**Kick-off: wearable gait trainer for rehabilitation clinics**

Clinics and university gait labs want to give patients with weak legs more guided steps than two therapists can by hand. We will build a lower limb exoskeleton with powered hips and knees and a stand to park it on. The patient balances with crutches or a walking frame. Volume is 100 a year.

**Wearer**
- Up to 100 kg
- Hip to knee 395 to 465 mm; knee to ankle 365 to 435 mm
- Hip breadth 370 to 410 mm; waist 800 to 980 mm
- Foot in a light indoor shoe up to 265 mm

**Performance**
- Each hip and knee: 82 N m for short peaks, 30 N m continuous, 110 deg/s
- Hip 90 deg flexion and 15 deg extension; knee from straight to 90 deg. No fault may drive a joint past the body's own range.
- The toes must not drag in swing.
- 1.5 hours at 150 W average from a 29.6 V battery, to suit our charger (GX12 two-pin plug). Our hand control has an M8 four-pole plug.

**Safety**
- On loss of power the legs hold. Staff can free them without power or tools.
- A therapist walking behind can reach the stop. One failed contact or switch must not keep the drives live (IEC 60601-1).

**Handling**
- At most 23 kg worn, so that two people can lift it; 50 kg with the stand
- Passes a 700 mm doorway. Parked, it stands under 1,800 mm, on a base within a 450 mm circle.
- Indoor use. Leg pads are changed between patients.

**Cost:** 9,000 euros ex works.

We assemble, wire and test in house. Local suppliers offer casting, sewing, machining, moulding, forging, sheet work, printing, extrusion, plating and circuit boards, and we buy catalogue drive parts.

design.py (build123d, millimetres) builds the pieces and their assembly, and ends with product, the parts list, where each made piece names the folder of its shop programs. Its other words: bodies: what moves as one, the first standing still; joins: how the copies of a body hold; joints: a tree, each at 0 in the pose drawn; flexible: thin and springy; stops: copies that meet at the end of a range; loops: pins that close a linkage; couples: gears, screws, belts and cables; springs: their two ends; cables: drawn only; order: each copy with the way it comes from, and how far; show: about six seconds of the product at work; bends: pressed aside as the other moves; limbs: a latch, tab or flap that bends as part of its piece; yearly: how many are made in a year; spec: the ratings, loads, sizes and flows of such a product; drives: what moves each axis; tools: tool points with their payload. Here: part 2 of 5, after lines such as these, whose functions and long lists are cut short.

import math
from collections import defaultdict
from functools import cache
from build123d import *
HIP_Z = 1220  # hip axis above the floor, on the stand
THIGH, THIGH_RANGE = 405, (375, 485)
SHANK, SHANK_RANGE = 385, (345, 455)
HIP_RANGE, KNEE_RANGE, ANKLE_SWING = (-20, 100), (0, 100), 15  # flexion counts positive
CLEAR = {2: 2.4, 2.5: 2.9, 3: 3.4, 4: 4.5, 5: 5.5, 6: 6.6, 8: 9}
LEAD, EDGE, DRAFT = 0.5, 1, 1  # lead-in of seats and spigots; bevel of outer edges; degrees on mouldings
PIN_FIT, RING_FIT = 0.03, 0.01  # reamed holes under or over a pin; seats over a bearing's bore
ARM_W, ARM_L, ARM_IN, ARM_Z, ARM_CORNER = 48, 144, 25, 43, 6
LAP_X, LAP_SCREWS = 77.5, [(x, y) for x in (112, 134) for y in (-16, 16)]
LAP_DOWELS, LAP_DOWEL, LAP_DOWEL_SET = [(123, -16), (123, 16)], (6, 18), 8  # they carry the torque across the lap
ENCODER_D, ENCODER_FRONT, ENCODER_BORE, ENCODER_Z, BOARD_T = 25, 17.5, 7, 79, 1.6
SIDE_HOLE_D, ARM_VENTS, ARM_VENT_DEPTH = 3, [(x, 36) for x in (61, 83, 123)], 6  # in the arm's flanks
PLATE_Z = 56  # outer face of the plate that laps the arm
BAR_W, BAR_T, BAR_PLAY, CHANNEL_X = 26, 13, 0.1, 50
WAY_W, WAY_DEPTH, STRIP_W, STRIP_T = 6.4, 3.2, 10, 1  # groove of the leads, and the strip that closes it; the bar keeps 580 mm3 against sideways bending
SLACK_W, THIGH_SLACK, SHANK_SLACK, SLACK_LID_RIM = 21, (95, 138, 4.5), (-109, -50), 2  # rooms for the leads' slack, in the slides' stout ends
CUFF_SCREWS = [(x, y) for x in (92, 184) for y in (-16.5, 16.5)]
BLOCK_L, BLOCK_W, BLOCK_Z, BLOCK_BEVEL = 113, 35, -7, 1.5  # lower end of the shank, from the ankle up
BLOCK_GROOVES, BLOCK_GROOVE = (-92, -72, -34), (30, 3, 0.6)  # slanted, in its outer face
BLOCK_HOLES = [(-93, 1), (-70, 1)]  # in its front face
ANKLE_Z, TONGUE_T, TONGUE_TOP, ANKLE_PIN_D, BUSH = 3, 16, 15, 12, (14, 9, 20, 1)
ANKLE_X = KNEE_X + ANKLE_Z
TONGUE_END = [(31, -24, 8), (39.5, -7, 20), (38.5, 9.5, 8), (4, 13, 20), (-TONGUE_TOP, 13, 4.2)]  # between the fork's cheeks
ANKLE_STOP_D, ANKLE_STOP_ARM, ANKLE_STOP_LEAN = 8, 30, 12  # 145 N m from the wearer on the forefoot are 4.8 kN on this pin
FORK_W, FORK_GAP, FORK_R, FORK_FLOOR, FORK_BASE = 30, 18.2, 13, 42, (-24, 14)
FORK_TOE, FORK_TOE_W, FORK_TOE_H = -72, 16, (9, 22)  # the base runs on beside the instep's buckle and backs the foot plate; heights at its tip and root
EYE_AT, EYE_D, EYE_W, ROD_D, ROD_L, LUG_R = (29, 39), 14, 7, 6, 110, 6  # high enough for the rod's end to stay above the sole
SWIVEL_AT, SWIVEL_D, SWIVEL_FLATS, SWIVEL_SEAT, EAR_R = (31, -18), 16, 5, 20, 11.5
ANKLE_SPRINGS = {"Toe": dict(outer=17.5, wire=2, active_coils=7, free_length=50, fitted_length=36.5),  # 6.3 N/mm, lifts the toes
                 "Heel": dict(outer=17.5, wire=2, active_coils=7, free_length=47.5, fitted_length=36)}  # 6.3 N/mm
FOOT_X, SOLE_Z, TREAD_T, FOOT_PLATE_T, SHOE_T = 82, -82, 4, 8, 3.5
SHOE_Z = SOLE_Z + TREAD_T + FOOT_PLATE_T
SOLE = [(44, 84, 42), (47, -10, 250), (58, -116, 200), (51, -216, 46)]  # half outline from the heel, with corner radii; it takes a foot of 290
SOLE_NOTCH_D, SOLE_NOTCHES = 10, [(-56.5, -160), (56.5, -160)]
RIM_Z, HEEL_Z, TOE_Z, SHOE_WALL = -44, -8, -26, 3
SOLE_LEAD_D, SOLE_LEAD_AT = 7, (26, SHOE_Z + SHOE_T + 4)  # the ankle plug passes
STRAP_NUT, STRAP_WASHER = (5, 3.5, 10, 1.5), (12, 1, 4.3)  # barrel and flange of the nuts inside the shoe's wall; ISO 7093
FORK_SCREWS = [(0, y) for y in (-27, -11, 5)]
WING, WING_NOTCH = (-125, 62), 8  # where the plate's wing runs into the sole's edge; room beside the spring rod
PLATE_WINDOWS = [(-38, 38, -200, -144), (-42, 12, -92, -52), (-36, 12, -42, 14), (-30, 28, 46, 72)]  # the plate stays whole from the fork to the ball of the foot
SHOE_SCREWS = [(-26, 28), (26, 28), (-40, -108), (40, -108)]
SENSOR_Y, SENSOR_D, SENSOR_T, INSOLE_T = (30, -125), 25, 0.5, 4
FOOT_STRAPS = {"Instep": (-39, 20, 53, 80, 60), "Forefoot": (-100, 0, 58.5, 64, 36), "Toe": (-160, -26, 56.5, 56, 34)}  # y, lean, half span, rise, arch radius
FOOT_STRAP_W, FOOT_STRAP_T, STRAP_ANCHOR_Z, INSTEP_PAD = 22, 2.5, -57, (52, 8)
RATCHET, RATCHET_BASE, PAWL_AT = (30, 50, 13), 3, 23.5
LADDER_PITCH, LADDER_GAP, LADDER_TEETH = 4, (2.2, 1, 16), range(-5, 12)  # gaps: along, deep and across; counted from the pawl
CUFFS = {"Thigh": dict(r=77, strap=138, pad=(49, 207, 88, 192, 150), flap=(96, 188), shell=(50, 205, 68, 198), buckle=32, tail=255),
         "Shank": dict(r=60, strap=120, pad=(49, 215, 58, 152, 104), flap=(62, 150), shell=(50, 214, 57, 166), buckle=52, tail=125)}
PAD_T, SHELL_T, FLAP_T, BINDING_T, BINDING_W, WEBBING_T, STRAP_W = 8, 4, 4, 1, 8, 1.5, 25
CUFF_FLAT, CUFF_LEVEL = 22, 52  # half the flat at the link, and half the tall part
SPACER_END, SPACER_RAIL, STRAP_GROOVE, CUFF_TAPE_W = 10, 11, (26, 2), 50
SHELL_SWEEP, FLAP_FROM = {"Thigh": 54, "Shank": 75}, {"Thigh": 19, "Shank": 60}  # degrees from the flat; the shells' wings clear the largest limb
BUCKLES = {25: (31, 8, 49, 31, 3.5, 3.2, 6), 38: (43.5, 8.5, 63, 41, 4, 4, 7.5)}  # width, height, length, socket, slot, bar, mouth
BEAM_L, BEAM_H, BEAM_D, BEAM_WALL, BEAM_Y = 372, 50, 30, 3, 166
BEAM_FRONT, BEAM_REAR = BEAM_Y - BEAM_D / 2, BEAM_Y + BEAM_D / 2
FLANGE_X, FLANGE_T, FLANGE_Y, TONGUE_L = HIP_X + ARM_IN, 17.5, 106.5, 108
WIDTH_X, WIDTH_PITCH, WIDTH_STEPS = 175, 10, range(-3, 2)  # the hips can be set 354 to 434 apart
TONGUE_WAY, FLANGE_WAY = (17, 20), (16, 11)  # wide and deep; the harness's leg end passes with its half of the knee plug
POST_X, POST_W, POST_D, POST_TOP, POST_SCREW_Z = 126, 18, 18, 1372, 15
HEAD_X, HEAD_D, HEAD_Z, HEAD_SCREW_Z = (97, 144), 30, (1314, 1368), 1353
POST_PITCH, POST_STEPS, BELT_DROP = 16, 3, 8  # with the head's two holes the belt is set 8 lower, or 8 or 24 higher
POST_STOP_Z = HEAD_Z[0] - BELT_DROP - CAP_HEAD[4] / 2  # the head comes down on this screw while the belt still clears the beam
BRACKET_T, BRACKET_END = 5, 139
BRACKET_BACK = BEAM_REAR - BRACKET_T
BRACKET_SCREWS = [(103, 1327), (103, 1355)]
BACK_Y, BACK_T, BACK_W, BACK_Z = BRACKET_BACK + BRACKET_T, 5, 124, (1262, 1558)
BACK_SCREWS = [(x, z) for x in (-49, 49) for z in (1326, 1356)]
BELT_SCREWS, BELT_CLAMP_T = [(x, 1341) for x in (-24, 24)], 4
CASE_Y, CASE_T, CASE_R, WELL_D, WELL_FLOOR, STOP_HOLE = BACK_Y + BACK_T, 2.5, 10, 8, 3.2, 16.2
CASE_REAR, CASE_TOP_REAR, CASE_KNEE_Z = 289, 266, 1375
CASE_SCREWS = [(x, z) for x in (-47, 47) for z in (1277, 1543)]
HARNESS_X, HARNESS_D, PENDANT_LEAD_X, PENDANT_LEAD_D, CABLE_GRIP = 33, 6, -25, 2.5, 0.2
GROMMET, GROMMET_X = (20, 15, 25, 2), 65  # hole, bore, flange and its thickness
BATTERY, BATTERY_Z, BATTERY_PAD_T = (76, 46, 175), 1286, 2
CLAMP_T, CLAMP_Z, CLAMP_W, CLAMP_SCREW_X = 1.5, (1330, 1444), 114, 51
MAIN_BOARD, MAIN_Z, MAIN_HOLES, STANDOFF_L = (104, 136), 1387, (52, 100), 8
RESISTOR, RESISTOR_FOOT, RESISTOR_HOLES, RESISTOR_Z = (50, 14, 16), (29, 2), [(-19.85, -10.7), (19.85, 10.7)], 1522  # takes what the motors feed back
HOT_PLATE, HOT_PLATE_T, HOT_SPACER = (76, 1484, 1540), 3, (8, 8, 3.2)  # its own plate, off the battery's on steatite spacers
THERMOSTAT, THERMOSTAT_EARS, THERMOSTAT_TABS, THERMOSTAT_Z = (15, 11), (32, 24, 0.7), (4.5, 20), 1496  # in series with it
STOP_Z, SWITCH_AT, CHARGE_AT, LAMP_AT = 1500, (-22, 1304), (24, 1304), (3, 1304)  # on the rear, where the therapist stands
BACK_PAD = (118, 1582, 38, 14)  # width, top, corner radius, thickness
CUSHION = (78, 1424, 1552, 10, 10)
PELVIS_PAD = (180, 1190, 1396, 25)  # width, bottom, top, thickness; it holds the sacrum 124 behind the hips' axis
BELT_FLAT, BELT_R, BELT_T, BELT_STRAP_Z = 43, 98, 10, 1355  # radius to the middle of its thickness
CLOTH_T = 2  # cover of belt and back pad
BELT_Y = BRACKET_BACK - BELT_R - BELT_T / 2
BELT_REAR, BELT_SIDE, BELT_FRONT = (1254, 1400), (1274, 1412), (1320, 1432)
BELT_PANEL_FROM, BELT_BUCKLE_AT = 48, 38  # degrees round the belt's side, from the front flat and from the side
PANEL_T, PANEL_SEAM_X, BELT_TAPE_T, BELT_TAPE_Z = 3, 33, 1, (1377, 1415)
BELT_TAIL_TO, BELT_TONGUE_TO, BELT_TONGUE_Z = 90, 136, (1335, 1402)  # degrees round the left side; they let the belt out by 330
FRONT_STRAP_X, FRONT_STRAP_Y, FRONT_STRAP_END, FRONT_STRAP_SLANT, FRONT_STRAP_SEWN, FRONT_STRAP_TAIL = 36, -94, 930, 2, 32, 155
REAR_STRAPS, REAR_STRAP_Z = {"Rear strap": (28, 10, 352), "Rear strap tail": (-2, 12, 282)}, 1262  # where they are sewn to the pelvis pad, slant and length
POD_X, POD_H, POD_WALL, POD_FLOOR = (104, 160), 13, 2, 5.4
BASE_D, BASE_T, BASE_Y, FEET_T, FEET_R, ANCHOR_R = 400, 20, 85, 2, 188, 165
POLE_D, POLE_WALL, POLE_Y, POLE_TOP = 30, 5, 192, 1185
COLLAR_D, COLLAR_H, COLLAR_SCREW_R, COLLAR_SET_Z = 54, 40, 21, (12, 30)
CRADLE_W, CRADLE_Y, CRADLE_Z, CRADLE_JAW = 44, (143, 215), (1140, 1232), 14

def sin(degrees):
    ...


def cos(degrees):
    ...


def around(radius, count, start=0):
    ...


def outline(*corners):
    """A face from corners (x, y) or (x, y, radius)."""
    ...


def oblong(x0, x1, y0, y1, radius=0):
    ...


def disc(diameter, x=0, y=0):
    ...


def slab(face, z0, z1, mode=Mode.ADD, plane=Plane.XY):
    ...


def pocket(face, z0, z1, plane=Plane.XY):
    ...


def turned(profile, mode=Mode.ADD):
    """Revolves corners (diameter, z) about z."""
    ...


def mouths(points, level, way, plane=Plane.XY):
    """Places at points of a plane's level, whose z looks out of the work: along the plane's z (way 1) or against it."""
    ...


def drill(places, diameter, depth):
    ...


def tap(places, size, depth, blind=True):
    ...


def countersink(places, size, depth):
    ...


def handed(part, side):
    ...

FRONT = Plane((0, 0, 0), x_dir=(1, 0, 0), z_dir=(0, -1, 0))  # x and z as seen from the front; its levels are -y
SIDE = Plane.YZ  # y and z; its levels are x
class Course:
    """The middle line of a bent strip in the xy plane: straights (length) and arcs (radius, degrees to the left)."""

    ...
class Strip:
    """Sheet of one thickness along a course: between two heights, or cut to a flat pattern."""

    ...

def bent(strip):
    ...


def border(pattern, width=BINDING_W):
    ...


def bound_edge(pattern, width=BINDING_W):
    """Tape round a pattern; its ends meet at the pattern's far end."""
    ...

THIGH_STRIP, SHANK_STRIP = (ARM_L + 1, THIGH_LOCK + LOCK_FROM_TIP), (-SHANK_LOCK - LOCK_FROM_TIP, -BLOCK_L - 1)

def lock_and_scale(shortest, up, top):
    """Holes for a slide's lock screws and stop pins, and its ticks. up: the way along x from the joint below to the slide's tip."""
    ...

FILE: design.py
def make_thigh_slide():
    """Laps the arm of the knee's housing and slides in the upper thigh."""
    (start, tip), w, b = THIGH_STRIP, ARM_W / 2, BAR_W / 2
    with BuildPart() as slide:
        slab(outline((LAP_X, -w, 3), (ARM_L - 4, -w, 6), (ARM_L + 6, -b, 7), (tip, -b, 1.4), (tip, b, 1.4), (ARM_L + 6, b, 7), (ARM_L - 4, w, 6), (LAP_X, w, 3)), ARM_Z, PLATE_Z)
        chamfer(slide.edges().group_by(Axis.Z)[-1], EDGE)
        x0, x1, depth = THIGH_SLACK
        pocket(oblong(x0, x1, -SLACK_W / 2, SLACK_W / 2, 4.2), ARM_Z, ARM_Z + depth)
        pocket(oblong(x0, tip + 10, -WAY_W / 2, WAY_W / 2), ARM_Z, ARM_Z + WAY_DEPTH)
        pocket(oblong(start, tip + 10, -STRIP_W / 2, STRIP_W / 2, 4.2), ARM_Z, ARM_Z + STRIP_T + 0.1)
        pocket(oblong(LAP_X + 3, LAP_SCREWS[0][0] - 9, -20, 20, 5), ARM_Z, PLATE_Z - 3)
        tap(mouths(LAP_SCREWS, PLATE_Z, 1), 5, BAR_T, blind=False)
        drill(mouths(LAP_DOWELS, ARM_Z, -1), LAP_DOWEL[0] - PIN_FIT, LAP_DOWEL_SET)
        lock_and_scale(THIGH_RANGE[0], 1, PLATE_Z)
    return slide.part


def make_duct_strip(start, end):
    with BuildPart() as strip:
        slab(oblong(start + 0.2, end - 0.2, 0.2 - STRIP_W / 2, STRIP_W / 2 - 0.2, 4), 0, STRIP_T)
    return strip.part


def make_thigh_strip():
    return make_duct_strip(*THIGH_STRIP)


def make_shank_strip():
    return make_duct_strip(*SHANK_STRIP)


def slack_lid_plan(rim):
    return oblong(SHANK_SLACK[0] - rim, SHANK_SLACK[1] + rim, -SLACK_W / 2 - rim, SLACK_W / 2 + rim, 4.2 + rim)


def make_shank_lid():
    with BuildPart() as lid:
        slab(slack_lid_plan(SLACK_LID_RIM - 0.2), 0, STRIP_T)
    return lid.part


@cache
def shank_slide():
    """Origin at the ankle. The fork's stop pin runs in a slot of its tongue."""
    (tip, end), w, b, play = SHANK_STRIP, BLOCK_W / 2, BAR_W / 2, 0.4
    eye_x, eye_y = -EYE_AT[1], EYE_AT[0]
    lug_top, tongue_z, swing = ANKLE_Z - EYE_W / 2 - 0.3, ANKLE_Z - TONGUE_T / 2, ANKLE_SWING - math.degrees(play / 2 / ANKLE_STOP_ARM)
    half = [(-TONGUE_TOP, w), (-BLOCK_L, w), (-BLOCK_L, b, 4.2), (tip, b, 1.4)]
    with BuildPart() as slide:
        slab(outline(*half, *[(x, -y, *r) for x, y, *r in half[::-1]]), 0, BAR_T)
        slab(oblong(-BLOCK_L, -TONGUE_TOP, -w, w), BLOCK_Z, 0)
        for way in (-1, 1):
            pocket(outline((way * w, BAR_T - BLOCK_BEVEL), (way * w, BAR_T), (way * (w - BLOCK_BEVEL), BAR_T)), -BLOCK_L - 5, -TONGUE_TOP, SIDE)
        slab(outline((-TONGUE_TOP - 2, -w), (6, -w, 20), *TONGUE_END, (-TONGUE_TOP, w), (-TONGUE_TOP - 2, w)), tongue_z, tongue_z + TONGUE_T)
        slab(outline((-TONGUE_TOP, w - 6), (-TONGUE_TOP, w), (eye_x + LUG_R, w, 4.2), (eye_x + LUG_R, eye_y + LUG_R, LUG_R), (eye_x - LUG_R, eye_y + LUG_R, LUG_R), (eye_x - LUG_R - 6, w, 7), (eye_x - LUG_R - 16, w), (eye_x - LUG_R - 16, w - 6)), BLOCK_Z, lug_top)
        with BuildSketch(Plane.XY.offset(tongue_z)):
            SlotArc(Edge.make_circle(ANKLE_STOP_ARM, start_angle=-ANKLE_STOP_LEAN - swing, end_angle=swing - ANKLE_STOP_LEAN), ANKLE_STOP_D + play)
        extrude(amount=TONGUE_T, mode=Mode.SUBTRACT)
        with BuildSketch(Plane.XY.offset(BAR_T)), Locations(*[(x, 0) for x in BLOCK_GROOVES]):
            SlotOverall(*BLOCK_GROOVE[:2], rotation=-45)
        extrude(amount=-BLOCK_GROOVE[2], mode=Mode.SUBTRACT)
        pocket(oblong(tip - 10, -TONGUE_TOP - 5, -WAY_W / 2, WAY_W / 2, WAY_W / 2), BLOCK_Z, WAY_DEPTH)
        pocket(oblong(tip - 10, end, -STRIP_W / 2, STRIP_W / 2, 4.2), 0, STRIP_T + 0.1)
        pocket(oblong(*SHANK_SLACK, -SLACK_W / 2, SLACK_W / 2, 4.2), BLOCK_Z, WAY_DEPTH)
        pocket(slack_lid_plan(SLACK_LID_RIM), BLOCK_Z, BLOCK_Z + STRIP_T + 0.1)
        drill(mouths([(0, 0)], ANKLE_Z + TONGUE_T / 2, 1), BUSH[0], TONGUE_T)
        tap(mouths([(eye_x, eye_y)], BLOCK_Z, -1), 5, 7, blind=False)
        drill(mouths(BLOCK_HOLES, w, 1, FRONT), SIDE_HOLE_D, w - SLACK_W / 2)
        lock_and_scale(SHANK_RANGE[0], -1, BAR_T)
    return slide.part


def make_shank_slide_left():
    return shank_slide()


def make_shank_slide_right():
    return handed(shank_slide(), "right")


# ================================================================ Ankle and foot
ANKLE_STOP_AT = (-ANKLE_STOP_ARM * sin(ANKLE_STOP_LEAN), -ANKLE_STOP_ARM * cos(ANKLE_STOP_LEAN))


def make_ankle_fork():
    (front, rear), (ear_y, ear_z) = FORK_BASE, SWIVEL_AT
    ear = [(rear, ear_z - EAR_R, 8), (ear_y + EAR_R, ear_z - EAR_R, EAR_R), (ear_y + EAR_R, ear_z + 6, EAR_R)]
    with BuildPart() as fork:
        slab(outline((front, SHOE_Z), (rear, SHOE_Z), *ear, (FORK_R - 4, FORK_R, FORK_R - 1), (-FORK_R - 1, FORK_R, FORK_R - 1), (front, -22, 20)), -FORK_W / 2, FORK_W / 2, plane=SIDE)
        chamfer(fork.edges().group_by(Axis.X)[0] + fork.edges().group_by(Axis.X)[-1], EDGE)
        tip, root = (SHOE_Z + high for high in FORK_TOE_H)
        slab(outline((FORK_TOE, SHOE_Z), (0, SHOE_Z), (0, -FORK_FLOOR), (front, -FORK_FLOOR), (front, root, 7), (FORK_TOE, tip, 5)), -FORK_TOE_W / 2, FORK_TOE_W / 2, plane=SIDE)
        pocket(outline((-40, -FORK_FLOOR), (rear, -FORK_FLOOR), (rear, SHOE_Z), (60, SHOE_Z), (60, 30), (-40, 30)), -FORK_GAP / 2, FORK_GAP / 2, SIDE)
        drill(mouths([(0, 0)], FORK_W / 2, 1, SIDE), ANKLE_PIN_D, FORK_W)
        drill(mouths([SWIVEL_AT], FORK_W / 2, 1, SIDE), SWIVEL_D, FORK_W)
        drill(mouths([ANKLE_STOP_AT], FORK_W / 2, 1, SIDE), ANKLE_STOP_D - PIN_FIT, FORK_W)
        tap(mouths(FORK_SCREWS, SHOE_Z, -1), 6, 14)
    return fork.part


ANKLE_PIN = [(14, 2), (16, 1), (16, 0), (ANKLE_PIN_D + 0.04, 0), (ANKLE_PIN_D + 0.04, -5),  # tight in the fork's outer cheek
             (ANKLE_PIN_D - 0.04, -5.5), (ANKLE_PIN_D - 0.04, -FORK_W - 2.9), (ANKLE_PIN_D - 1.04, -FORK_W - 3.4)]
ANKLE_CLIP = (10, 1.25, -FORK_W - 0.1)  # DIN 6799 groove: diameter, width, place
ANKLE_CLIP_SIZE = (20, 1.2)


def make_ankle_pin():
    groove, width, z = ANKLE_CLIP
    with BuildPart() as pin:
        turned([(0, 2), *ANKLE_PIN, (0, ANKLE_PIN[-1][1])])
        pocket(disc(ANKLE_PIN_D) - disc(groove), z - width, z)
    return pin.part


SWIVEL = [(SWIVEL_D - 1.05, FORK_W / 2), (SWIVEL_D - 0.05, FORK_W / 2 - LEAD), (SWIVEL_D - 0.05, LEAD - FORK_W / 2), (SWIVEL_D - 1.05, -FORK_W / 2)]


def make_spring_swivel():
    """Turns in the fork's ears; the spring rod slides through it, with a spring on each flat."""
    with BuildPart() as swivel:
        turned([(0, FORK_W / 2), *SWIVEL, (0, -FORK_W / 2)])
        for way in (-1, 1):
            pocket(oblong(-10, 10, -SWIVEL_SEAT / 2, SWIVEL_SEAT / 2), *sorted((way * SWIVEL_FLATS / 2, way * 10)), SIDE)
        drill(mouths([(0, 0)], SWIVEL_FLATS / 2, 1, SIDE), ROD_D + 0.2, SWIVEL_FLATS)
    return swivel.part


def make_ankle_spring(outer, wire, fitted_length, **_):
    with BuildPart() as spring:
        slab(disc(outer), 0, fitted_length)
        pocket(disc(outer - 2 * wire), 0, fitted_length)
    return spring.part


def make_toe_spring():
    return make_ankle_spring(**ANKLE_SPRINGS["Toe"])


def make_heel_spring():
    return make_ankle_spring(**ANKLE_SPRINGS["Heel"])


@cache
def sole_plan(inset=0):
    plan = outline(*SOLE[::-1], *[(-x, y, r) for x, y, r in SOLE])
    return Face(plan.outer_wire().offset_2d(-inset)) if inset else plan


def notched_sole():
    return (sole_plan() - [disc(SOLE_NOTCH_D, *at) for at in SOLE_NOTCHES]).face()


def make_tread():
    with BuildPart() as tread:
        slab(notched_sole(), 0, TREAD_T)
    return tread.part


def foot_plate_plan():
    """A wing under the whole base of the fork runs out into the sole's edge."""
    fork, (front, rear) = ANKLE_X - FOOT_X, FORK_BASE
    with BuildSketch(mode=Mode.PRIVATE) as plan:
        add(notched_sole())
        add(outline((0, WING[1]), (SOLE[0][0] - 6, WING[1]), (fork - WING_NOTCH, rear + 12, 20), (fork - WING_NOTCH, rear, 5), (fork + FORK_W / 2, rear, 3), (fork + FORK_W / 2, front, 30),
                    (fork + FORK_TOE_W / 2 + 1, FORK_TOE - 2, 30), (fork - FORK_W / 2, WING[0]), (0, WING[0])))
        for window in PLATE_WINDOWS:
            add(oblong(*window, 12), mode=Mode.SUBTRACT)
    return plan.sketch.face()


FORK_HOLES = [(ANKLE_X - FOOT_X, y) for _, y in FORK_SCREWS]


def make_foot_plate_left():
    """With the fork's toe on it, the wearer's 1160 N on the forefoot stress it to 140 MPa."""
    with BuildPart() as plate:
        slab(foot_plate_plan(), 0, FOOT_PLATE_T)
        countersink(mouths(FORK_HOLES, 0, -1), 6, FOOT_PLATE_T)
        tap(mouths(SHOE_SCREWS, 0, -1), 4, FOOT_PLATE_T, blind=False)
    return plate.part


def make_foot_plate_right():
    return make_foot_plate_left().mirror(SIDE)


def shoe_body(inset, floor):
    """With flat lands for the straps and their buckles."""
    with BuildPart(mode=Mode.PRIVATE) as body:
        lands = [oblong(inset + 0.6 - half, half - 0.6 - inset, y + inset - 15, y + 15 - inset, 4 - inset) for y, _, half, *_ in FOOT_STRAPS.values()]
        for plan in (sole_plan(inset), *lands):
            extrude(Pos(0, 0, SHOE_Z + floor) * plan, amount=HEEL_Z - SHOE_Z - floor, taper=-DRAFT)
    return body.part


def above_shoe_rim():
    with BuildPart(mode=Mode.PRIVATE) as room:
        slab(outline((120, HEEL_Z), (60, HEEL_Z), (20, RIM_Z + 18, 30), (-56, RIM_Z, 30), (-184, RIM_Z, 8), (-202, TOE_Z, 8), (-250, TOE_Z), (-250, 30), (120, 30)), -100, 100, plane=SIDE)
    return room.part


def moulded_shoe():
    """Overshoe with rim, heel cup and toe bumper, alike for both feet."""
    with BuildPart() as shoe:
        add(shoe_body(0, 0))
        add([shoe_body(SHOE_WALL, SHOE_T), above_shoe_rim()], mode=Mode.SUBTRACT)
        countersink(mouths(SHOE_SCREWS, SHOE_Z + SHOE_T, 1), 4, SHOE_T)
    return shoe.part


def make_shoe():
    with BuildPart() as shoe:
        add(moulded_shoe())
        drill(mouths([(y, STRAP_ANCHOR_Z) for y, *_ in FOOT_STRAPS.values()], 70, 1, SIDE), STRAP_NUT[0], 140)
        drill(mouths([SOLE_LEAD_AT], 70, 1, SIDE), SOLE_LEAD_D, 140)
    return shoe.part


def make_insole():
    """Slotted for the sensors' lead; turned over for the right foot."""
    with BuildPart() as insole:
        slab(sole_plan(SHOE_WALL + 0.5), 0, INSOLE_T)
        pocket(oblong(SENSOR_D / 2 - 5, 60, SOLE_LEAD_AT[0] - 2, SENSOR_Y[0] + 2, 3), 0, INSOLE_T)
    return insole.part


def foot_strap(name):
    """Its course over the foot, from the fixed end at +x to the other screw, or to its tongue on the buckle's base."""
    _, _, half, rise, radius = FOOT_STRAPS[name]
    half, (base, tail) = half + FOOT_STRAP_T / 2, (0, 8) if name == "Toe" else (RATCHET_BASE, 0)
    radius = min(radius, half - 2)
    course = Course((half, -8), 90, rise - radius + 8, (radius, 90), 2 * (half - radius) + base, (radius, 90), rise - radius + tail)
    return Strip(course, FOOT_STRAP_T, (-FOOT_STRAP_W / 2, FOOT_STRAP_W / 2))


def make_foot_strap(name):
    """The toe's is a plain elastic band; the others are the ladder straps that are sold with the buckles."""
    strip, (along, deep, across) = foot_strap(name), LADDER_GAP
    course = strip.course
    with BuildPart() as strap:
        add(strip.solid())
        drill(mouths([(0, 0)], 70, 1, SIDE), CLEAR[4], 140 if name == "Toe" else 70)
        if name != "Toe":
            gaps = [course.length - PAWL_AT - k * LADDER_PITCH for k in LADDER_TEETH]
            with Locations(*[Plane(course.at(s, -FOOT_STRAP_T / 2), x_dir=course.at(s + 0.1) - course.at(s - 0.1), z_dir=(0, 0, 1)).location for s in gaps]):
                Box(along, 2 * deep, across, mode=Mode.SUBTRACT)
    return strap.part


def make_instep_strap():
    return make_foot_strap("Instep")


def make_forefoot_strap():
    return make_foot_strap("Forefoot")


def make_toe_strap():
    return make_foot_strap("Toe")


def instep_pad():
    (width, thick), (_, _, half, rise, _) = INSTEP_PAD, FOOT_STRAPS["Instep"]
    radius, inward = half + FOOT_STRAP_T / 2 - 2, (thick + FOOT_STRAP_T) / 2
    course = Course((2 + radius - inward, rise - radius - 2), 90, 2, (radius - inward, 90), 4 + RATCHET_BASE, (radius - inward, 90), 2)
    return Strip(course, thick, oblong(3, course.length - 3, -width / 2, width / 2, 20))


def make_instep_pad():
    return bent(instep_pad())


def make_ratchet_buckle():
    """Bought. z stands off the shoe, y runs along the strap from the fixing screw."""
    (width, length, high), roof = RATCHET, RATCHET_BASE + FOOT_STRAP_T + 0.1
    with BuildPart() as buckle:
        slab(outline((-8, -7, 5), (8, -7, 5), (width / 2 - 2, 8, 4), (width / 2, length - 7, 5), (-width / 2, length - 7, 5), (2 - width / 2, 8, 4)), 0, high)
        slab(outline((-7, 0), (length, 0), (length, high), (24, high, 10), (8, 7.5), (7, RATCHET_BASE), (-7, RATCHET_BASE)), -width, width, Mode.INTERSECT, SIDE)
        pocket(oblong(-FOOT_STRAP_W / 2 - 0.2, FOOT_STRAP_W / 2 + 0.2, 0, length), RATCHET_BASE, roof)
        pocket(oblong(-FOOT_STRAP_W / 2 - 1, FOOT_STRAP_W / 2 + 1, 26, length), 0, 7)
        pocket(oblong(-3.5, 3.5, 10, 21, 2), 0, high)
        pocket(oblong(-9, 9, 27, 36, 2), 0, high)
        slab(oblong(-7, 7, PAWL_AT - 1, PAWL_AT + 1), roof - LADDER_GAP[1], roof)  # the pawl
        countersink(mouths([(0, 0)], RATCHET_BASE, 1), 4, RATCHET_BASE)
    return buckle.part


def make_sole_sensor():
    with BuildPart() as film:
        slab(disc(SENSOR_D), 0, SENSOR_T)
    return film.part


# ================================================================ Cuffs. z runs up the limb from the joint above, x toward the link.
def cuff_radius(limb, layer):
    """To the middle of a layer, counted from the outside."""
    radius = CUFFS[limb]["r"] - 0.5
    for name, thick in (("strap", WEBBING_T), ("binding", BINDING_T), ("flap", FLAP_T), ("shell", SHELL_T), ("pad", PAD_T)):
        if name == layer:
            return radius - thick / 2
        radius -= thick


def inner_side(radius, start):
    """From an angle on one round end of the oval, by the side away from the link, to the same angle on the other."""
    return Course((radius * cos(start), CUFF_FLAT + radius * sin(start)), start + 90, (radius, 180 - start), 2 * CUFF_FLAT, (radius, 180 - start))


def saddle_pattern(length, top, bottom, top_end, bottom_end, reach=None):
    """Tall in the middle, where the link is, and lower toward both ends, or from reach on."""
    edge = lambda middle, end: [(CUFF_LEVEL, -middle, 20), *([(reach, -end, 20)] if reach else []), (length / 2 - 3, -end, 14)]
    half = edge(bottom, bottom_end) + edge(top, top_end)[::-1]
    return outline(*[(length / 2 + s, z, r) for s, z, r in half], *[(length / 2 - s, z, r) for s, z, r in half[::-1]])


def cuff_pad(limb):
    """Opens on the side away from the link."""
    radius = cuff_radius(limb, "pad")
    course = Course((-radius, -1), -90, CUFF_FLAT - 1, (radius, 180), 2 * CUFF_FLAT, (radius, 180), CUFF_FLAT - 1)
    return Strip(course, PAD_T, saddle_pattern(course.length, *CUFFS[limb]["pad"]))


def cuff_flap(limb, layer="flap"):
    """Bridges the pad's opening, and holds on both its ends by hook and loop."""
    course = inner_side(cuff_radius(limb, layer), FLAP_FROM[limb])
    top, bottom = CUFFS[limb]["flap"]
    pattern = oblong(3, course.length - 3, -bottom, -top, 26)
    return Strip(course, FLAP_T, pattern) if layer == "flap" else Strip(course, BINDING_T, bound_edge(pattern))


def make_cuff_hook_tape(limb):
    return bent(Strip(inner_side(cuff_radius(limb, "shell") + SHELL_T / 4, SHELL_SWEEP[limb]), SHELL_T / 2, (-CUFF_TAPE_W / 2, CUFF_TAPE_W / 2)))


def make_cuff_loop_tape(limb):
    radius, start = cuff_radius(limb, "shell") - SHELL_T / 4, SHELL_SWEEP[limb]
    return bent(Strip(Course((-radius, 4), 90, CUFF_FLAT - 4, (radius, start - 180)), SHELL_T / 2, (-CUFF_TAPE_W / 2, CUFF_TAPE_W / 2)))


def cuff_shell(limb, out=0):
    radius, sweep = cuff_radius(limb, "shell") + out, SHELL_SWEEP[limb]
    course = Course((radius * cos(sweep), -CUFF_FLAT - radius * sin(sweep)), 90 - sweep, (radius, sweep), 2 * CUFF_FLAT, (radius, sweep))
    return Strip(course, SHELL_T, saddle_pattern(course.length, *CUFFS[limb]["shell"]))


def make_cuff_shell(limb):
    """Its two wings pass the drive's torque to the limb."""
    with BuildPart() as shell:
        add(cuff_shell(limb).solid())
        countersink(mouths([(y, -x) for x, y in CUFF_SCREWS], cuff_radius(limb, "shell") - SHELL_T / 2, -1, SIDE), 4, SHELL_T)
    return shell.part


def cuff_trim(limb):
    """Bound edge round the shell, with a seam tape on each side of the link."""
    shell, (top, bottom, *_) = cuff_shell(limb, (SHELL_T + BINDING_T) / 2), CUFFS[limb]["shell"]
    middle, out = shell.course.length / 2, CUFF_FLAT + 3 + BINDING_W / 2
    tapes = [oblong(s - BINDING_W / 2, s + BINDING_W / 2, BINDING_W + 1 - bottom, -top - 1) for s in (middle - out, middle + out)]
    return Strip(shell.course, BINDING_T, (bound_edge(shell.pattern) + tapes).face())


SPACER_T = CUFFS["Thigh"]["r"] - cuff_radius("Thigh", "shell") - SHELL_T / 2


def make_cuff_spacer():
    """A frame between link and shell. The strap slides through a groove: the thigh's lies in one face, the shank's in the other."""
    (x0, _), (x1, _), (width, depth) = CUFF_SCREWS[0], CUFF_SCREWS[-1], STRAP_GROOVE
    with BuildPart() as spacer:
        slab(oblong(x0 - SPACER_END, x1 + SPACER_END, -CUFF_FLAT, CUFF_FLAT, 3), 0, SPACER_T)
        pocket(oblong(x0, x1, SPACER_RAIL - CUFF_FLAT, CUFF_FLAT - SPACER_RAIL, 5), 0, SPACER_T)
        for cuff, z in zip(CUFFS.values(), (SPACER_T - depth, 0)):
            pocket(oblong(cuff["strap"] - width / 2, cuff["strap"] + width / 2, -CUFF_FLAT, CUFF_FLAT), z, z + depth)
        drill(mouths(CUFF_SCREWS, 0, -1), CLEAR[4], SPACER_T)
    return spacer.part


def hook(radius, size):
    """A strap's end, up through its buckle's slot and back over the bar. The buckle lies on +x; gives the start, the legs and the angle at which the strap reaches its circle."""
    _, high, length, _, slot, bar, _ = BUCKLES[size]
    reach, bend, flat, lip = length / 2 - bar - slot / 2, 1.5 * WEBBING_T, 2, 6
    top = radius - WEBBING_T / 2 + 0.8 * high + WEBBING_T / 2
    angle = math.degrees(math.atan2(flat, radius + bend) + math.asin((reach + bend) / math.hypot(radius + bend, flat)))
    drop = top - bend - (radius + bend) * cos(angle) - flat * sin(angle)
    return (top, reach + bend + lip), [lip, (bend, -90), drop, (bend, angle - 90), flat], angle

def cuff_strap(limb, tail_out=False):
    """Drawn about the centre of the oval's front. The free end lies back along the cuff, or stands out past the link."""
    cuff, radius = CUFFS[limb], cuff_radius(limb, "strap")
    (top, y), legs, angle = hook(radius, STRAP_W)
    ring = [(radius, 180 - cuff["buckle"] - angle), 2 * CUFF_FLAT, (radius, 180), 2 * CUFF_FLAT, (radius, cuff["buckle"] - angle)]
    if tail_out:
        return Strip(Course((top, y + cuff["tail"] - legs[0]), -90, cuff["tail"], *legs[1:], *ring[::-1], *legs[::-1]), WEBBING_T, (-STRAP_W / 2, STRAP_W / 2))
    over, bend = radius + WEBBING_T + 1, 25
    centre = Vector(top - bend, y - legs[0])
    slope = math.sqrt(centre.length ** 2 - (over - bend) ** 2)
    lands = math.degrees(math.atan2(centre.Y, centre.X) + math.atan2(slope, over - bend))
    tail = [(bend, lands), slope, (over, 180 - cuff["buckle"] - lands)]
    rest = cuff["tail"] - Course((0, 0), 0, *tail).length
    tail += [rest] if rest < 2 * CUFF_FLAT else [2 * CUFF_FLAT, (over, math.degrees((rest - 2 * CUFF_FLAT) / over))]
    backward = [(leg[0], -leg[1]) if isinstance(leg, tuple) else leg for leg in (*legs, *ring[::-1], *legs[:0:-1])]
    return Strip(Course((top, -y), 90, *backward, *tail), WEBBING_T, (-STRAP_W / 2, STRAP_W / 2))


def make_thigh_pad():
    return bent(cuff_pad("Thigh"))


def make_shank_pad():
    return bent(cuff_pad("Shank"))


def make_thigh_flap():
    return bent(cuff_flap("Thigh"))


def make_shank_flap():
    return bent(cuff_flap("Shank"))


def make_thigh_binding():
    return bent(cuff_flap("Thigh", "binding"))


def make_shank_binding():
    return bent(cuff_flap("Shank", "binding"))


def make_thigh_shell():
    return make_cuff_shell("Thigh")


def make_shank_shell():
    return make_cuff_shell("Shank")


def make_thigh_trim():
    return bent(cuff_trim("Thigh"))


def make_shank_trim():
    return bent(cuff_trim("Shank"))


def make_shank_strap_left():
    return bent(cuff_strap("Shank", tail_out=True))


def make_thigh_strap():
    return bent(cuff_strap("Thigh"))


def make_shank_strap():
    return bent(cuff_strap("Shank"))


def make_buckle_socket(size):
    """Bought side-release buckle, closed: its back lies on z = 0, its middle at x = 0."""
    width, high, length, socket, slot, bar, mouth = BUCKLES[size]
    x0, x1 = -length / 2, socket - length / 2
    deep = socket - 1.6 * bar - slot
    with BuildPart() as half:
        with BuildSketch():
            add(oblong(x0, x1, -width / 2, width / 2, 3))
            with Locations(*[(x1 - mouth - 0.45 * (deep - mouth), way * width * 0.62) for way in (-1, 1)]):
                Ellipse(0.42 * (deep - mouth), 0.27 * width, mode=Mode.SUBTRACT)
        extrude(amount=high)
        slab(outline((x1, 0), (x1, high), (x1 - 0.7 * deep, high), (x0, 0.72 * high), (x0, 0.28 * high), (x1 - 0.7 * deep, 0)), -width, width, Mode.INTERSECT, FRONT)
        pocket(oblong(x1 - deep, x1, -0.42 * width, 0.42 * width), 1.4, high - 1.4)
        pocket(oblong(x1 - mouth - 0.86 * (deep - mouth), x1 - mouth, -width, width), 1.4, high - 1.4)
        pocket(oblong(x0 + bar, x0 + bar + slot, -size / 2 - 0.5, size / 2 + 0.5), 0, high)
    return half.part


def make_buckle_plug(size):
    width, high, length, socket, slot, bar, mouth = BUCKLES[size]
    x0, x1 = socket - length / 2, length / 2
    tip, arm, thick = x0 - (socket - 1.6 * bar - slot - 1), 0.42 * width - 0.2, 0.09 * width
    with BuildPart() as half:
        slab(oblong(x0 + 0.1, x1, -width / 2, width / 2, 2), 0, high)
        slab(outline((x0, 0), (x0, high), (x0 + 4, high), (x1, 0.7 * high), (x1, 0.3 * high), (x0 + 4, 0)), -width, width, Mode.INTERSECT, FRONT)
        for way in (-1, 1):
            prong = [(x0 + 1, arm - thick), (x0 + 1, arm), (x0 - mouth - 0.2, arm), (x0 - mouth - 0.2, width / 2), (tip + 5, 0.45 * width), (tip, 0.24 * width), (tip, 0.17 * width), (tip + 7, arm - thick)]
            slab(outline(*[(x, way * y) for x, y in prong]), 1.6, high - 1.6)
        slab(oblong(tip + 3, x0 + 1, -0.06 * width, 0.06 * width), 1.6, high - 1.6)
        for k in (0, 1):
            pocket(oblong(x1 - (k + 1) * (bar + slot), x1 - bar - k * (bar + slot), -size / 2 - 0.5, size / 2 + 0.5), 0, high)
    return half.part


# ================================================================ Belt and back pad, drawn in place
def belt_course(radius):
    """From the middle of the front, round by the left side."""
    return Course((1, BELT_Y - radius), 0, BELT_FLAT - 1, (radius, 180), 2 * BELT_FLAT, (radius, 180), BELT_FLAT - 1)


def waist_belt(layer="lining"):
    radius, thick = (BELT_R - CLOTH_T / 2, BELT_T - CLOTH_T) if layer == "lining" else (BELT_R + (BELT_T - CLOTH_T) / 2, CLOTH_T)
    course = belt_course(radius)
    length, side = course.length, BELT_FLAT + radius * math.pi / 2
    edge = lambda k: [(3, BELT_FRONT[k], 12), (BELT_FLAT + 30, BELT_FRONT[k], 150), (side + 20, BELT_SIDE[k], 150), (length / 2 - BELT_FLAT, BELT_REAR[k], 150)]
    whole = lambda k: edge(k) + [(length - s, z, r) for s, z, r in edge(k)[::-1]]
    return Strip(course, thick, outline(*whole(0), *whole(1)[::-1]))


def make_waist_belt(layer="lining", hole=10):
    with BuildPart() as belt:
        add(waist_belt(layer).solid())
        drill(mouths(BELT_SCREWS, -BRACKET_BACK, -1, FRONT), hole, BELT_T)
    return belt.part


def make_belt_cover():
    return make_waist_belt("cover", CLEAR[4])


BELT_FACE = BELT_R + BELT_T / 2
PANEL_FACE = BELT_FACE + 2 * BELT_TAPE_T + PANEL_T


def across_front(radius, right, left):
    return Course((-BELT_FLAT - radius * sin(right), BELT_Y - radius * cos(right)), -right, (radius, right), 2 * BELT_FLAT, (radius, left))


def belt_tongue():
    """Loop cloth that goes on from the belt's right end, and lies inside the left half until the belt is let out."""
    return Strip(across_front(BELT_R - (BELT_T + FLAP_T) / 2, 15, BELT_TONGUE_TO), FLAP_T, BELT_TONGUE_Z)


def make_belt_tongue():
    return bent(belt_tongue())


def make_belt_hook_tape():
    return bent(Strip(across_front(BELT_FACE + 1.5 * BELT_TAPE_T, BELT_PANEL_FROM - 4, BELT_PANEL_FROM - 4), BELT_TAPE_T, BELT_TAPE_Z))


def make_belt_loop_tape():
    """About its own middle height; turned over for the right half."""
    radius, half = BELT_FACE + BELT_TAPE_T / 2, (BELT_TAPE_Z[1] - BELT_TAPE_Z[0]) / 2
    return bent(Strip(Course((6, BELT_Y - radius), 0, BELT_FLAT - 6, (radius, BELT_PANEL_FROM - 4)), BELT_TAPE_T, (-half, half)))


def belt_panel(layer="panel"):
    """Closes the belt across the front by hook and loop."""
    radius, thick = (PANEL_FACE - PANEL_T / 2, PANEL_T) if layer == "panel" else (PANEL_FACE + BINDING_T / 2, BINDING_T)
    course = across_front(radius, BELT_PANEL_FROM, BELT_PANEL_FROM)
    a, b, (bottom, top) = 3, course.length - 3, BELT_FRONT
    pattern = outline((a, bottom - 22, 14), (a + 90, bottom - 4, 200), (b - 90, bottom - 4, 200), (b, bottom - 22, 14), (b, top - 10, 14), (b - 70, top, 200), (a + 70, top, 200), (a, top - 10, 14))
    s = course.length / 2 + PANEL_SEAM_X
    seam = oblong(s - BINDING_W / 2, s + BINDING_W / 2, bottom + BINDING_W, top - BINDING_W)
    return Strip(course, thick, pattern if layer == "panel" else (bound_edge(pattern, BINDING_W + 2) + seam).face())


def make_belt_panel():
    return bent(belt_panel())


def make_belt_binding():
    return bent(belt_panel("binding"))


BELT_STRAP_R = PANEL_FACE + BINDING_T + WEBBING_T / 2


def buckle_tab(sink):
    """Holds the buckle's socket; drawn about the centre of the belt's right side, with the buckle on +x."""
    start, legs, _ = hook(BELT_STRAP_R, 38)
    ramp = math.degrees(math.acos(1 - sink / BELT_STRAP_R))
    return Strip(Course(start, -90, *legs[:3], (legs[3][0], legs[3][1] + ramp), BELT_STRAP_R * sin(ramp) + 2, (BELT_STRAP_R - sink, 4 + 2 * sink)), WEBBING_T, (-19, 19))


def make_panel_tab():
    return bent(buckle_tab(BINDING_T))


def belt_tab():
    """Sewn to the belt, woven through the plug's two slots, which set the girth, and tucked on under the panel."""
    _, high, length, _, slot, bar, _ = BUCKLES[38]
    radius, bend, flat, sewn = BELT_FACE + WEBBING_T / 2, 1.5 * WEBBING_T, 2, 32
    top, first = BELT_STRAP_R + 0.9 * high, length / 2 - bar - slot / 2
    up, down = (math.degrees(math.atan2(flat, radius + bend) + math.asin((reach + bend) / math.hypot(radius + bend, flat))) for reach in (first, bar + slot - first))
    drop = lambda angle: top - bend - (radius + bend) * cos(angle) - flat * sin(angle)
    weave = [flat, (bend, 90 - up), drop(up), (bend, -90), bar + slot - 2 * bend, (bend, -90), drop(down), (bend, 90 - down), flat]
    tail = [(radius, BELT_BUCKLE_AT + down - 90), 2 * BELT_FLAT, (radius, -BELT_TAIL_TO)]
    return Strip(Course((radius * cos(up + sewn), radius * sin(up + sewn)), up + sewn - 90, (radius, -sewn), *weave, *tail), WEBBING_T, (-19, 19))


def make_belt_tab():
    return bent(belt_tab())


FRONT_STRAP_FRAME = Pos(FRONT_STRAP_X, 0, BELT_FRONT[0] + 30) * Rot(0, FRONT_STRAP_SLANT, 0)
FRONT_STRAP_DROP = BELT_FRONT[0] + 30 - FRONT_STRAP_END


def front_strap():
    """Leg strap: sewn inside the belt's cover, it hangs over the left cuff, and its end turns back round the keeper. Drawn in y and z."""
    y, lean, bend = BELT_Y - BELT_FACE + CLOTH_T + WEBBING_T / 2, 20, 40
    slant = (y - FRONT_STRAP_Y - 2 * bend * (1 - cos(lean))) / sin(lean)
    rest = FRONT_STRAP_DROP - FRONT_STRAP_SEWN - 2 * bend * sin(lean) - slant * cos(lean)
    return Strip(Course((y, 0), -90, FRONT_STRAP_SEWN, (bend, -lean), slant, (bend, lean), rest, (1.5 * WEBBING_T, -180), FRONT_STRAP_TAIL), WEBBING_T, (-19, 19))


def make_front_strap():
    return bent(front_strap())


def make_strap_slider():
    """Bought webbing keeper, 38 mm."""
    with BuildPart() as slider:
        slab(oblong(-23, 23, -3.5, 3.5, 3), -6, 6)
        chamfer(slider.edges().group_by(Axis.Z)[0] + slider.edges().group_by(Axis.Z)[-1], 1.5)
        pocket(oblong(-19, 19, -WEBBING_T / 2, WEBBING_T / 2), -6, 6)
    return slider.part


def make_hanging_strap(name):
    with BuildPart() as strap:
        slab(oblong(-STRAP_W / 2, STRAP_W / 2, -REAR_STRAPS[name][2], 0), 0, WEBBING_T)
    return strap.part


def make_rear_strap():
    return make_hanging_strap("Rear strap")


def make_rear_strap_tail():
    return make_hanging_strap("Rear strap tail")


def back_pad_plan():
    width, top, corner, _ = BACK_PAD
    return outline((-width / 2, BELT_REAR[1] + 4, 5), (width / 2, BELT_REAR[1] + 4, 5), (width / 2, top, corner), (-width / 2, top, corner))


def make_back_pad():
    with BuildPart() as pad:
        slab(back_pad_plan(), 0, BACK_PAD[3] - CLOTH_T)
    return pad.part


def make_back_cover():
    with BuildPart() as cover:
        slab(back_pad_plan(), 0, CLOTH_T)
    return cover.part


def make_back_binding():
    with BuildPart() as binding:
        slab(border(back_pad_plan(), 4.5), 0, WEBBING_T)
    return binding.part


def make_back_cushion():
    width, bottom, top, corner, thick = CUSHION
    with BuildPart() as cushion:
        slab(oblong(-width / 2, width / 2, bottom, top, corner), 0, thick)
    return cushion.part


def pelvis_pad_plan():
    """Notched for the tail bone, and for the stand's cradle."""
    (width, bottom, top, _), notch = PELVIS_PAD, CRADLE_W / 2 + 3
    half = [(notch, CRADLE_Z[1] + BELT_DROP + 1, 4), (notch, bottom, 8), (width / 2, bottom, 20), (width / 2, top, 30)]
    return outline(*half, *[(-x, z, r) for x, z, r in half[::-1]])


def make_pelvis_pad():
    """Lies over beam and belt. Its thickness is picked for the wearer, and brings the hip joints onto the drives' axis."""
    with BuildPart() as pad:
        slab(pelvis_pad_plan(), 0, PELVIS_PAD[3])
    return pad.part


def make_pelvis_cover():
    with BuildPart() as cover:
        slab(pelvis_pad_plan(), 0, CLOTH_T)
    return cover.part


def make_lumbar_pad():
    """Brings the belt's rear level with the beam."""
    with BuildPart() as pad:
        slab(oblong(-BELT_FLAT - 10, BELT_FLAT + 10, BELT_REAR[0] + 6, BELT_REAR[1] - 6, 10), 0, BRACKET_BACK - BELT_T - BEAM_FRONT)
    return pad.part


def make_belt_clamp():
    """Clamps the belt's cover to the bracket; the lining lies over it, with holes for the key."""
    with BuildPart() as clamp:
        slab(oblong(-38, 38, BELT_SCREWS[0][1] - 12, BELT_SCREWS[0][1] + 12, 8), 0, BELT_CLAMP_T)
        countersink(mouths(BELT_SCREWS, BELT_CLAMP_T, 1), 4, BELT_CLAMP_T)
    return clamp.part


# ================================================================ Pelvis frame and back module
POST_HOLES = [(0, -POST_SCREW_Z), (0, POST_SCREW_Z)]
POST_BOLTS, WIDTH_SCREWS = ([(way * x, z) for way in (-1, 1) for _, z in POST_HOLES] for x in (POST_X, WIDTH_X))
HARNESS_HOLES = [(-GROMMET_X, 0), (GROMMET_X, 0)]
POD_SCREWS = [(POD_X[0] + 8, 0), (POD_X[1] - 8, 0)]
PENDANT_AT, POD_LEAD_Y = (-sum(POD_X) / 2, (POD_WALL - POD_H) / 2), -7


def make_rear_beam():
    """Stock tube 50 x 30 x 3, about its own middle."""
    with BuildPart() as beam:
        slab(oblong(-BEAM_D / 2, BEAM_D / 2, -BEAM_H / 2, BEAM_H / 2, 2), -BEAM_L / 2, BEAM_L / 2, plane=SIDE)
        pocket(oblong(BEAM_WALL - BEAM_D / 2, BEAM_D / 2 - BEAM_WALL, BEAM_WALL - BEAM_H / 2, BEAM_H / 2 - BEAM_WALL), -BEAM_L / 2, BEAM_L / 2, SIDE)
        drill(mouths(POST_BOLTS, -BEAM_D / 2, -1, FRONT), CLEAR[6], BEAM_D)
        drill(mouths(WIDTH_SCREWS, -BEAM_D / 2, -1, FRONT), CLEAR[6], BEAM_WALL)
        drill(mouths(HARNESS_HOLES, -BEAM_D / 2, -1, FRONT), GROMMET[0], BEAM_WALL)
        tap(mouths([(-x, y) for x, y in POD_SCREWS], -BEAM_H / 2, -1), 2.5, BEAM_WALL, blind=False)
    return beam.part


TONGUE_HALF = (BEAM_D / 2 - BEAM_WALL - 0.15, BEAM_H / 2 - BEAM_WALL - 0.15)


def make_pelvis_slide():
    """Carries a hip and slides in the beam, where the post's bolts end its travel; x from the hip's arm, y from the beam's middle. Turned over for the right side."""
    (d, h), (way_w, way_depth), (lead_w, lead_depth), end = TONGUE_HALF, TONGUE_WAY, FLANGE_WAY, -FLANGE_T - TONGUE_L
    shifts, r = [k * WIDTH_PITCH - FLANGE_X for k in WIDTH_STEPS], CLEAR[6] / 2
    with BuildPart() as slide:
        slab(oblong(FLANGE_Y - BEAM_Y, BEAM_D / 2, -h, h), -FLANGE_T, 0, plane=SIDE)
        slab(outline((end, -h, 3), (-FLANGE_T, -h), (-FLANGE_T, h), (end, h, 3)), -d, d, plane=FRONT)
        pocket(oblong(end - 10, -FLANGE_T - 1, -way_w / 2, way_w / 2, 5.2), -d, way_depth - d, FRONT)
        for _, z in POST_HOLES:
            pocket(oblong(POST_X + shifts[0] - r, POST_X + shifts[-1] + r, z - r, z + r, r), -d, d, FRONT)
        pocket(oblong(FLANGE_Y + 4 - BEAM_Y, lead_w / 2 + 1, -lead_w / 2 - 0.5, lead_w / 2 + 0.5, 5.2), -lead_depth, 0, SIDE)
        drill(mouths([(0, 0)], 0, 1, SIDE), lead_w, FLANGE_T + 7)
        tap(mouths([(x - BEAM_Y, y) for x, y in LAP_SCREWS], 0, 1, SIDE), 5, 10)
        drill(mouths([(x - BEAM_Y, y) for x, y in LAP_DOWELS], 0, 1, SIDE), LAP_DOWEL[0] - PIN_FIT, LAP_DOWEL_SET)
        tap(mouths([(WIDTH_X + x, z) for x in shifts for _, z in POST_HOLES], -d, -1, FRONT), 6, 2 * d, blind=False)
    return slide.part


def make_post():
    """Riser; origin on the beam's rear face at the hips' height."""
    with BuildPart() as post:
        slab(oblong(-POST_W / 2, POST_W / 2, 0, POST_D), -BEAM_H / 2, POST_TOP - HIP_Z - 6)
        tap(mouths(POST_HOLES, 0, 1, FRONT), 6, POST_D, blind=False)
        tap(mouths([(POST_D / 2, HEAD_SCREW_Z - HIP_Z - k * POST_PITCH) for k in range(POST_STEPS)], POST_W / 2, 1, SIDE), 6, POST_W, blind=False)
        tap(mouths([(POST_D / 2, POST_STOP_Z - HIP_Z)], POST_W / 2, 1, SIDE), 4, POST_W, blind=False)
    return post.part


HEAD_HOLES = [(x, z - sum(HEAD_Z) / 2) for x, z in BRACKET_SCREWS]


def make_post_head():
    """Slides on the post, which sets the belt's height; origin on its front face, in the middle of the post. Turned over for the right side."""
    x0, x1, half = HEAD_X[0] - POST_X, HEAD_X[1] - POST_X, (HEAD_Z[1] - HEAD_Z[0]) / 2
    with BuildPart() as head:
        slab(outline((x0, 0), (x1 - 4, 0), (x1, 4), (x1, HEAD_D, 3), (-POST_W / 2 - 5, HEAD_D, 5), (x0, 14, 3)), -half, half)
        pocket(oblong(-POST_W / 2 - 0.1, POST_W / 2 + 0.1, 0, POST_D + 0.1), -half, half)
        tap(mouths([(x - POST_X, z) for x, z in HEAD_HOLES], 0, 1, FRONT), 5, 9)
        drill(mouths([(POST_D / 2, way * (HEAD_SCREW_Z - sum(HEAD_Z) / 2)) for way in (-1, 1)], x1, 1, SIDE), CLEAR[6], x1 - POST_W / 2)
    return head.part


WING_SCREWS = [(way * x, z) for way in (-1, 1) for x, z in BRACKET_SCREWS]
POST_GRIPS = [(way * POST_X, BRACKET_SCREWS[0][1]) for way in (-1, 1)]  # set screws take up the heads' play on the posts


def make_back_bracket():
    with BuildPart() as bracket:
        slab(oblong(-BRACKET_END, BRACKET_END, *HEAD_Z, 2), 0, BRACKET_T)
        drill(mouths(WING_SCREWS, 0, -1), CLEAR[5], BRACKET_T)
        tap(mouths(BACK_SCREWS + POST_GRIPS, 0, -1), 5, BRACKET_T, blind=False)
        tap(mouths(BELT_SCREWS, 0, -1), 4, BRACKET_T, blind=False)
    return bracket.part


CLAMP_SCREWS = [(way * CLAMP_SCREW_X, z) for way in (-1, 1) for z in (CLAMP_Z[0] + 12, CLAMP_Z[1] - 12)]
RESISTOR_SCREWS = [(x, RESISTOR_Z - z) for x, z in RESISTOR_HOLES]
THERMOSTAT_SCREWS = [(way * THERMOSTAT_EARS[1] / 2, THERMOSTAT_Z) for way in (-1, 1)]
HOT_SCREWS = [(way * (HOT_PLATE[0] / 2 - 6), z) for way in (-1, 1) for z in (HOT_PLATE[1] + 6, HOT_PLATE[2] - 6)]
HOT_Y = CASE_Y + HOT_SPACER[1] + HOT_PLATE_T


def back_plan(inset=0):
    return oblong(inset - BACK_W / 2, BACK_W / 2 - inset, BACK_Z[0] + inset, BACK_Z[1] - inset, CASE_R - inset)


def make_back_plate():
    with BuildPart() as plate:
        slab(back_plan(), 0, BACK_T)
        countersink(mouths(BACK_SCREWS, 0, -1), 5, BACK_T)
        drill(mouths(BELT_SCREWS, 0, -1), 6, BACK_T)  # room for the tips of the belt's screws
        tap(mouths(CASE_SCREWS + CLAMP_SCREWS, 0, -1), 4, BACK_T, blind=False)
        tap(mouths(HOT_SCREWS, 0, -1), 3, BACK_T, blind=False)
    return plate.part


def make_resistor_plate():
    """Stores the heat of braking. Should the chopper stick, it reaches the thermostat's 70 C in 20 seconds, while the battery's plate stays cool."""
    width, bottom, top = HOT_PLATE
    with BuildPart() as plate:
        slab(oblong(-width / 2, width / 2, bottom, top, 6), 0, HOT_PLATE_T)
        drill(mouths(HOT_SCREWS, 0, -1), CLEAR[3], HOT_PLATE_T)
        tap(mouths(RESISTOR_SCREWS + THERMOSTAT_SCREWS, 0, -1), 3, HOT_PLATE_T, blind=False)
    return plate.part


CASE_SLOPE = math.degrees(math.atan2(CASE_REAR - CASE_TOP_REAR, BACK_Z[1] - CASE_KNEE_Z))
STOP_PLANE = Plane((0, CASE_REAR - (STOP_Z - CASE_KNEE_Z) * sin(CASE_SLOPE) / cos(CASE_SLOPE), STOP_Z), x_dir=(1, 0, 0), z_dir=(0, cos(CASE_SLOPE), sin(CASE_SLOPE)))


def case_body(inset):
    with BuildPart(mode=Mode.PRIVATE) as body:
        extrude(FRONT.offset(-CASE_Y).location * back_plan(inset), amount=CASE_Y - CASE_REAR, taper=DRAFT)
        slant = inset / cos(CASE_SLOPE)
        beyond = (CASE_TOP_REAR - slant - 10 * sin(CASE_SLOPE) / cos(CASE_SLOPE), BACK_Z[1] + 10)
        slab(outline((CASE_Y, BACK_Z[0]), (CASE_REAR - inset, BACK_Z[0]), (CASE_REAR - inset, CASE_KNEE_Z, 300), beyond, (CASE_Y, beyond[1])), -BACK_W, BACK_W, Mode.INTERSECT, SIDE)
        rear = [f for f in body.faces() if f.normal_at().Y > 0.9]
        fillet([e for e in body.edges() if sum(e in f.edges() for f in rear) == 1], CASE_R - 3 - inset)
    return body.part


def screw_wells(diameter, start):
    """Cones about the case's screws, which widen toward the rear."""
    length = CASE_REAR - start
    return [place * Solid.make_cone(diameter / 2, diameter / 2 + length * sin(0.6 * DRAFT), length) for place in mouths(CASE_SCREWS, -start, -1, FRONT)]


def moulded_case():
    with BuildPart() as case:
        add(case_body(0))
        with BuildPart(mode=Mode.SUBTRACT):
            add(case_body(CASE_T))
            add(screw_wells(WELL_D + 4.5, CASE_Y), mode=Mode.SUBTRACT)
            for z in (BATTERY_Z - 1.2, BATTERY_Z + BATTERY[2] + 1.2):  # ribs keep the battery from sliding
                for x0, x1 in ((-36, -22), (22, 36)):
                    extrude(FRONT.offset(-CASE_Y - 30).location * oblong(x0, x1, z - 0.9, z + 0.9), amount=CASE_Y + 30 - CASE_REAR, taper=-0.6 * DRAFT, mode=Mode.SUBTRACT)
        drill(mouths(CASE_SCREWS, -CASE_Y, 1, FRONT), CLEAR[4], WELL_FLOOR)
        add(screw_wells(WELL_D, CASE_Y + WELL_FLOOR), mode=Mode.SUBTRACT)
        for x, d in ((-HARNESS_X, HARNESS_D), (HARNESS_X, HARNESS_D), (PENDANT_LEAD_X, PENDANT_LEAD_D)):  # notches grip the cables against the plate
            r, top = d / 2, CASE_Y + d - CABLE_GRIP
            pocket(outline((x - r - 0.15, CASE_Y), (x + r + 0.15, CASE_Y), (x + r, top, 0.8 * r), (x - r, top, 0.8 * r)), BACK_Z[0], BACK_Z[0] + CASE_T + 1)
        pocket(oblong(SWITCH_AT[0] - 9.6, SWITCH_AT[0] + 9.6, SWITCH_AT[1] - 6.45, SWITCH_AT[1] + 6.45), -CASE_REAR, CASE_T - CASE_REAR, FRONT)
        drill(mouths([CHARGE_AT], -CASE_REAR, -1, FRONT), 12.2, CASE_T)
        drill(mouths([LAMP_AT], -CASE_REAR, -1, FRONT), 5.1, CASE_T)
        for k in range(4):  # vents behind the main board
            pocket(oblong(-30, 30, 1326 + 8 * k, 1329 + 8 * k, 1.4), -CASE_REAR, CASE_T - CASE_REAR, FRONT)
    return case.part


def make_back_case():
    with BuildPart() as case:
        add(moulded_case())
        drill([STOP_PLANE.location], STOP_HOLE, CASE_T + 1)
    return case.part


CLAMP_H = BATTERY[1] + 0.75 * BATTERY_PAD_T  # squeezes the pad
CLAMP_Y = CASE_Y + CLAMP_H + CLAMP_T
MAIN_FRAME = Plane((0, CLAMP_Y - CLAMP_T + STANDOFF_L, MAIN_Z), x_dir=(-1, 0, 0), z_dir=(0, 1, 0)).location
MAIN_SCREWS = [(i * MAIN_HOLES[0] / 2, k * MAIN_HOLES[1] / 2) for i in (-1, 1) for k in (-1, 1)]


def battery_clamp():
    radius, half = 1.5 * CLAMP_T, BATTERY[0] / 2 + 0.15 + CLAMP_T / 2
    leg = [CLAMP_W / 2 - half - radius, (radius, 90), CLAMP_H - 2 * radius, (radius, -90)]
    return Strip(Course((-CLAMP_W / 2, CASE_Y + CLAMP_T / 2), 0, *leg, 2 * (half - radius), *leg[::-1]), CLAMP_T, CLAMP_Z)


def make_battery_clamp():
    with BuildPart() as clamp:
        add(battery_clamp().solid())
        drill(mouths(CLAMP_SCREWS, -CASE_Y, 1, FRONT), CLEAR[4], CLAMP_T)
        drill(mouths([(x, MAIN_Z + z) for x, z in MAIN_SCREWS], -CLAMP_Y, -1, FRONT), 4.2, CLAMP_T)
    return clamp.part


def make_battery_pad():
    with BuildPart() as pad:
        slab(oblong(4 - BATTERY[0] / 2, BATTERY[0] / 2 - 4, *CLAMP_Z, 3), 0, BATTERY_PAD_T)
    return pad.part


def make_main_board():
    with BuildPart() as board:
        slab(oblong(-MAIN_BOARD[0] / 2, MAIN_BOARD[0] / 2, -MAIN_BOARD[1] / 2, MAIN_BOARD[1] / 2, 3), 0, BOARD_T)
        drill(mouths(MAIN_SCREWS, 0, -1), 3.2, BOARD_T)
    return board.part


def make_pendant_pod():
    """Under the beam's right end; takes the plug of the therapist's hand control. Origin on the beam's underside."""
    x0, x1 = POD_X
    with BuildPart() as pod:
        slab(outline((-x1, 0), (-x0, 0), (-x0 - 2, -POD_H, 8), (2 - x1, -POD_H, 8)), -BEAM_D / 2, BEAM_D / 2, plane=FRONT)
        pocket(oblong(15 - x1, -x0 - 15, POD_WALL - BEAM_D / 2, BEAM_D / 2 - POD_WALL, 2), POD_WALL - POD_H, 0)
        pocket(oblong(-x0 - 16, -x0, POD_LEAD_Y - 2, POD_LEAD_Y + 2), -4, 0)
        drill(mouths([PENDANT_AT], -BEAM_D / 2, -1, FRONT), 8.2, POD_WALL)
        places = mouths([(-x, y) for x, y in POD_SCREWS], 0, 1)
        drill(places, CLEAR[2.5], POD_FLOOR)
        drill([p * Pos(0, 0, -POD_FLOOR) for p in places], 5.5, POD_H)
    return pod.part


# ================================================================ Stand
COLLAR_SCREWS = around(COLLAR_SCREW_R, 4, 45)
COLLAR_HOLES = [(x, POLE_Y - BASE_Y + y) for x, y in COLLAR_SCREWS]


def make_stand_base():
    with BuildPart() as base:
        slab(disc(BASE_D), 0, BASE_T)
        chamfer(base.edges().group_by(Axis.Z)[-1], EDGE)
        countersink(mouths(COLLAR_HOLES, 0, -1), 6, BASE_T)
        drill(mouths(around(ANCHOR_R, 4, 45), BASE_T, 1), CLEAR[8], BASE_T)  # for M8 anchors in the floor
    return base.part


COLLAR_OUTSIDE = [(COLLAR_D - 2, COLLAR_H), (COLLAR_D, COLLAR_H - 1), (COLLAR_D, 0)]
COLLAR_INSIDE = [(POLE_D + 0.2 + 2 * LEAD, COLLAR_H), (POLE_D + 0.2, COLLAR_H - LEAD), (POLE_D + 0.2, 0)]
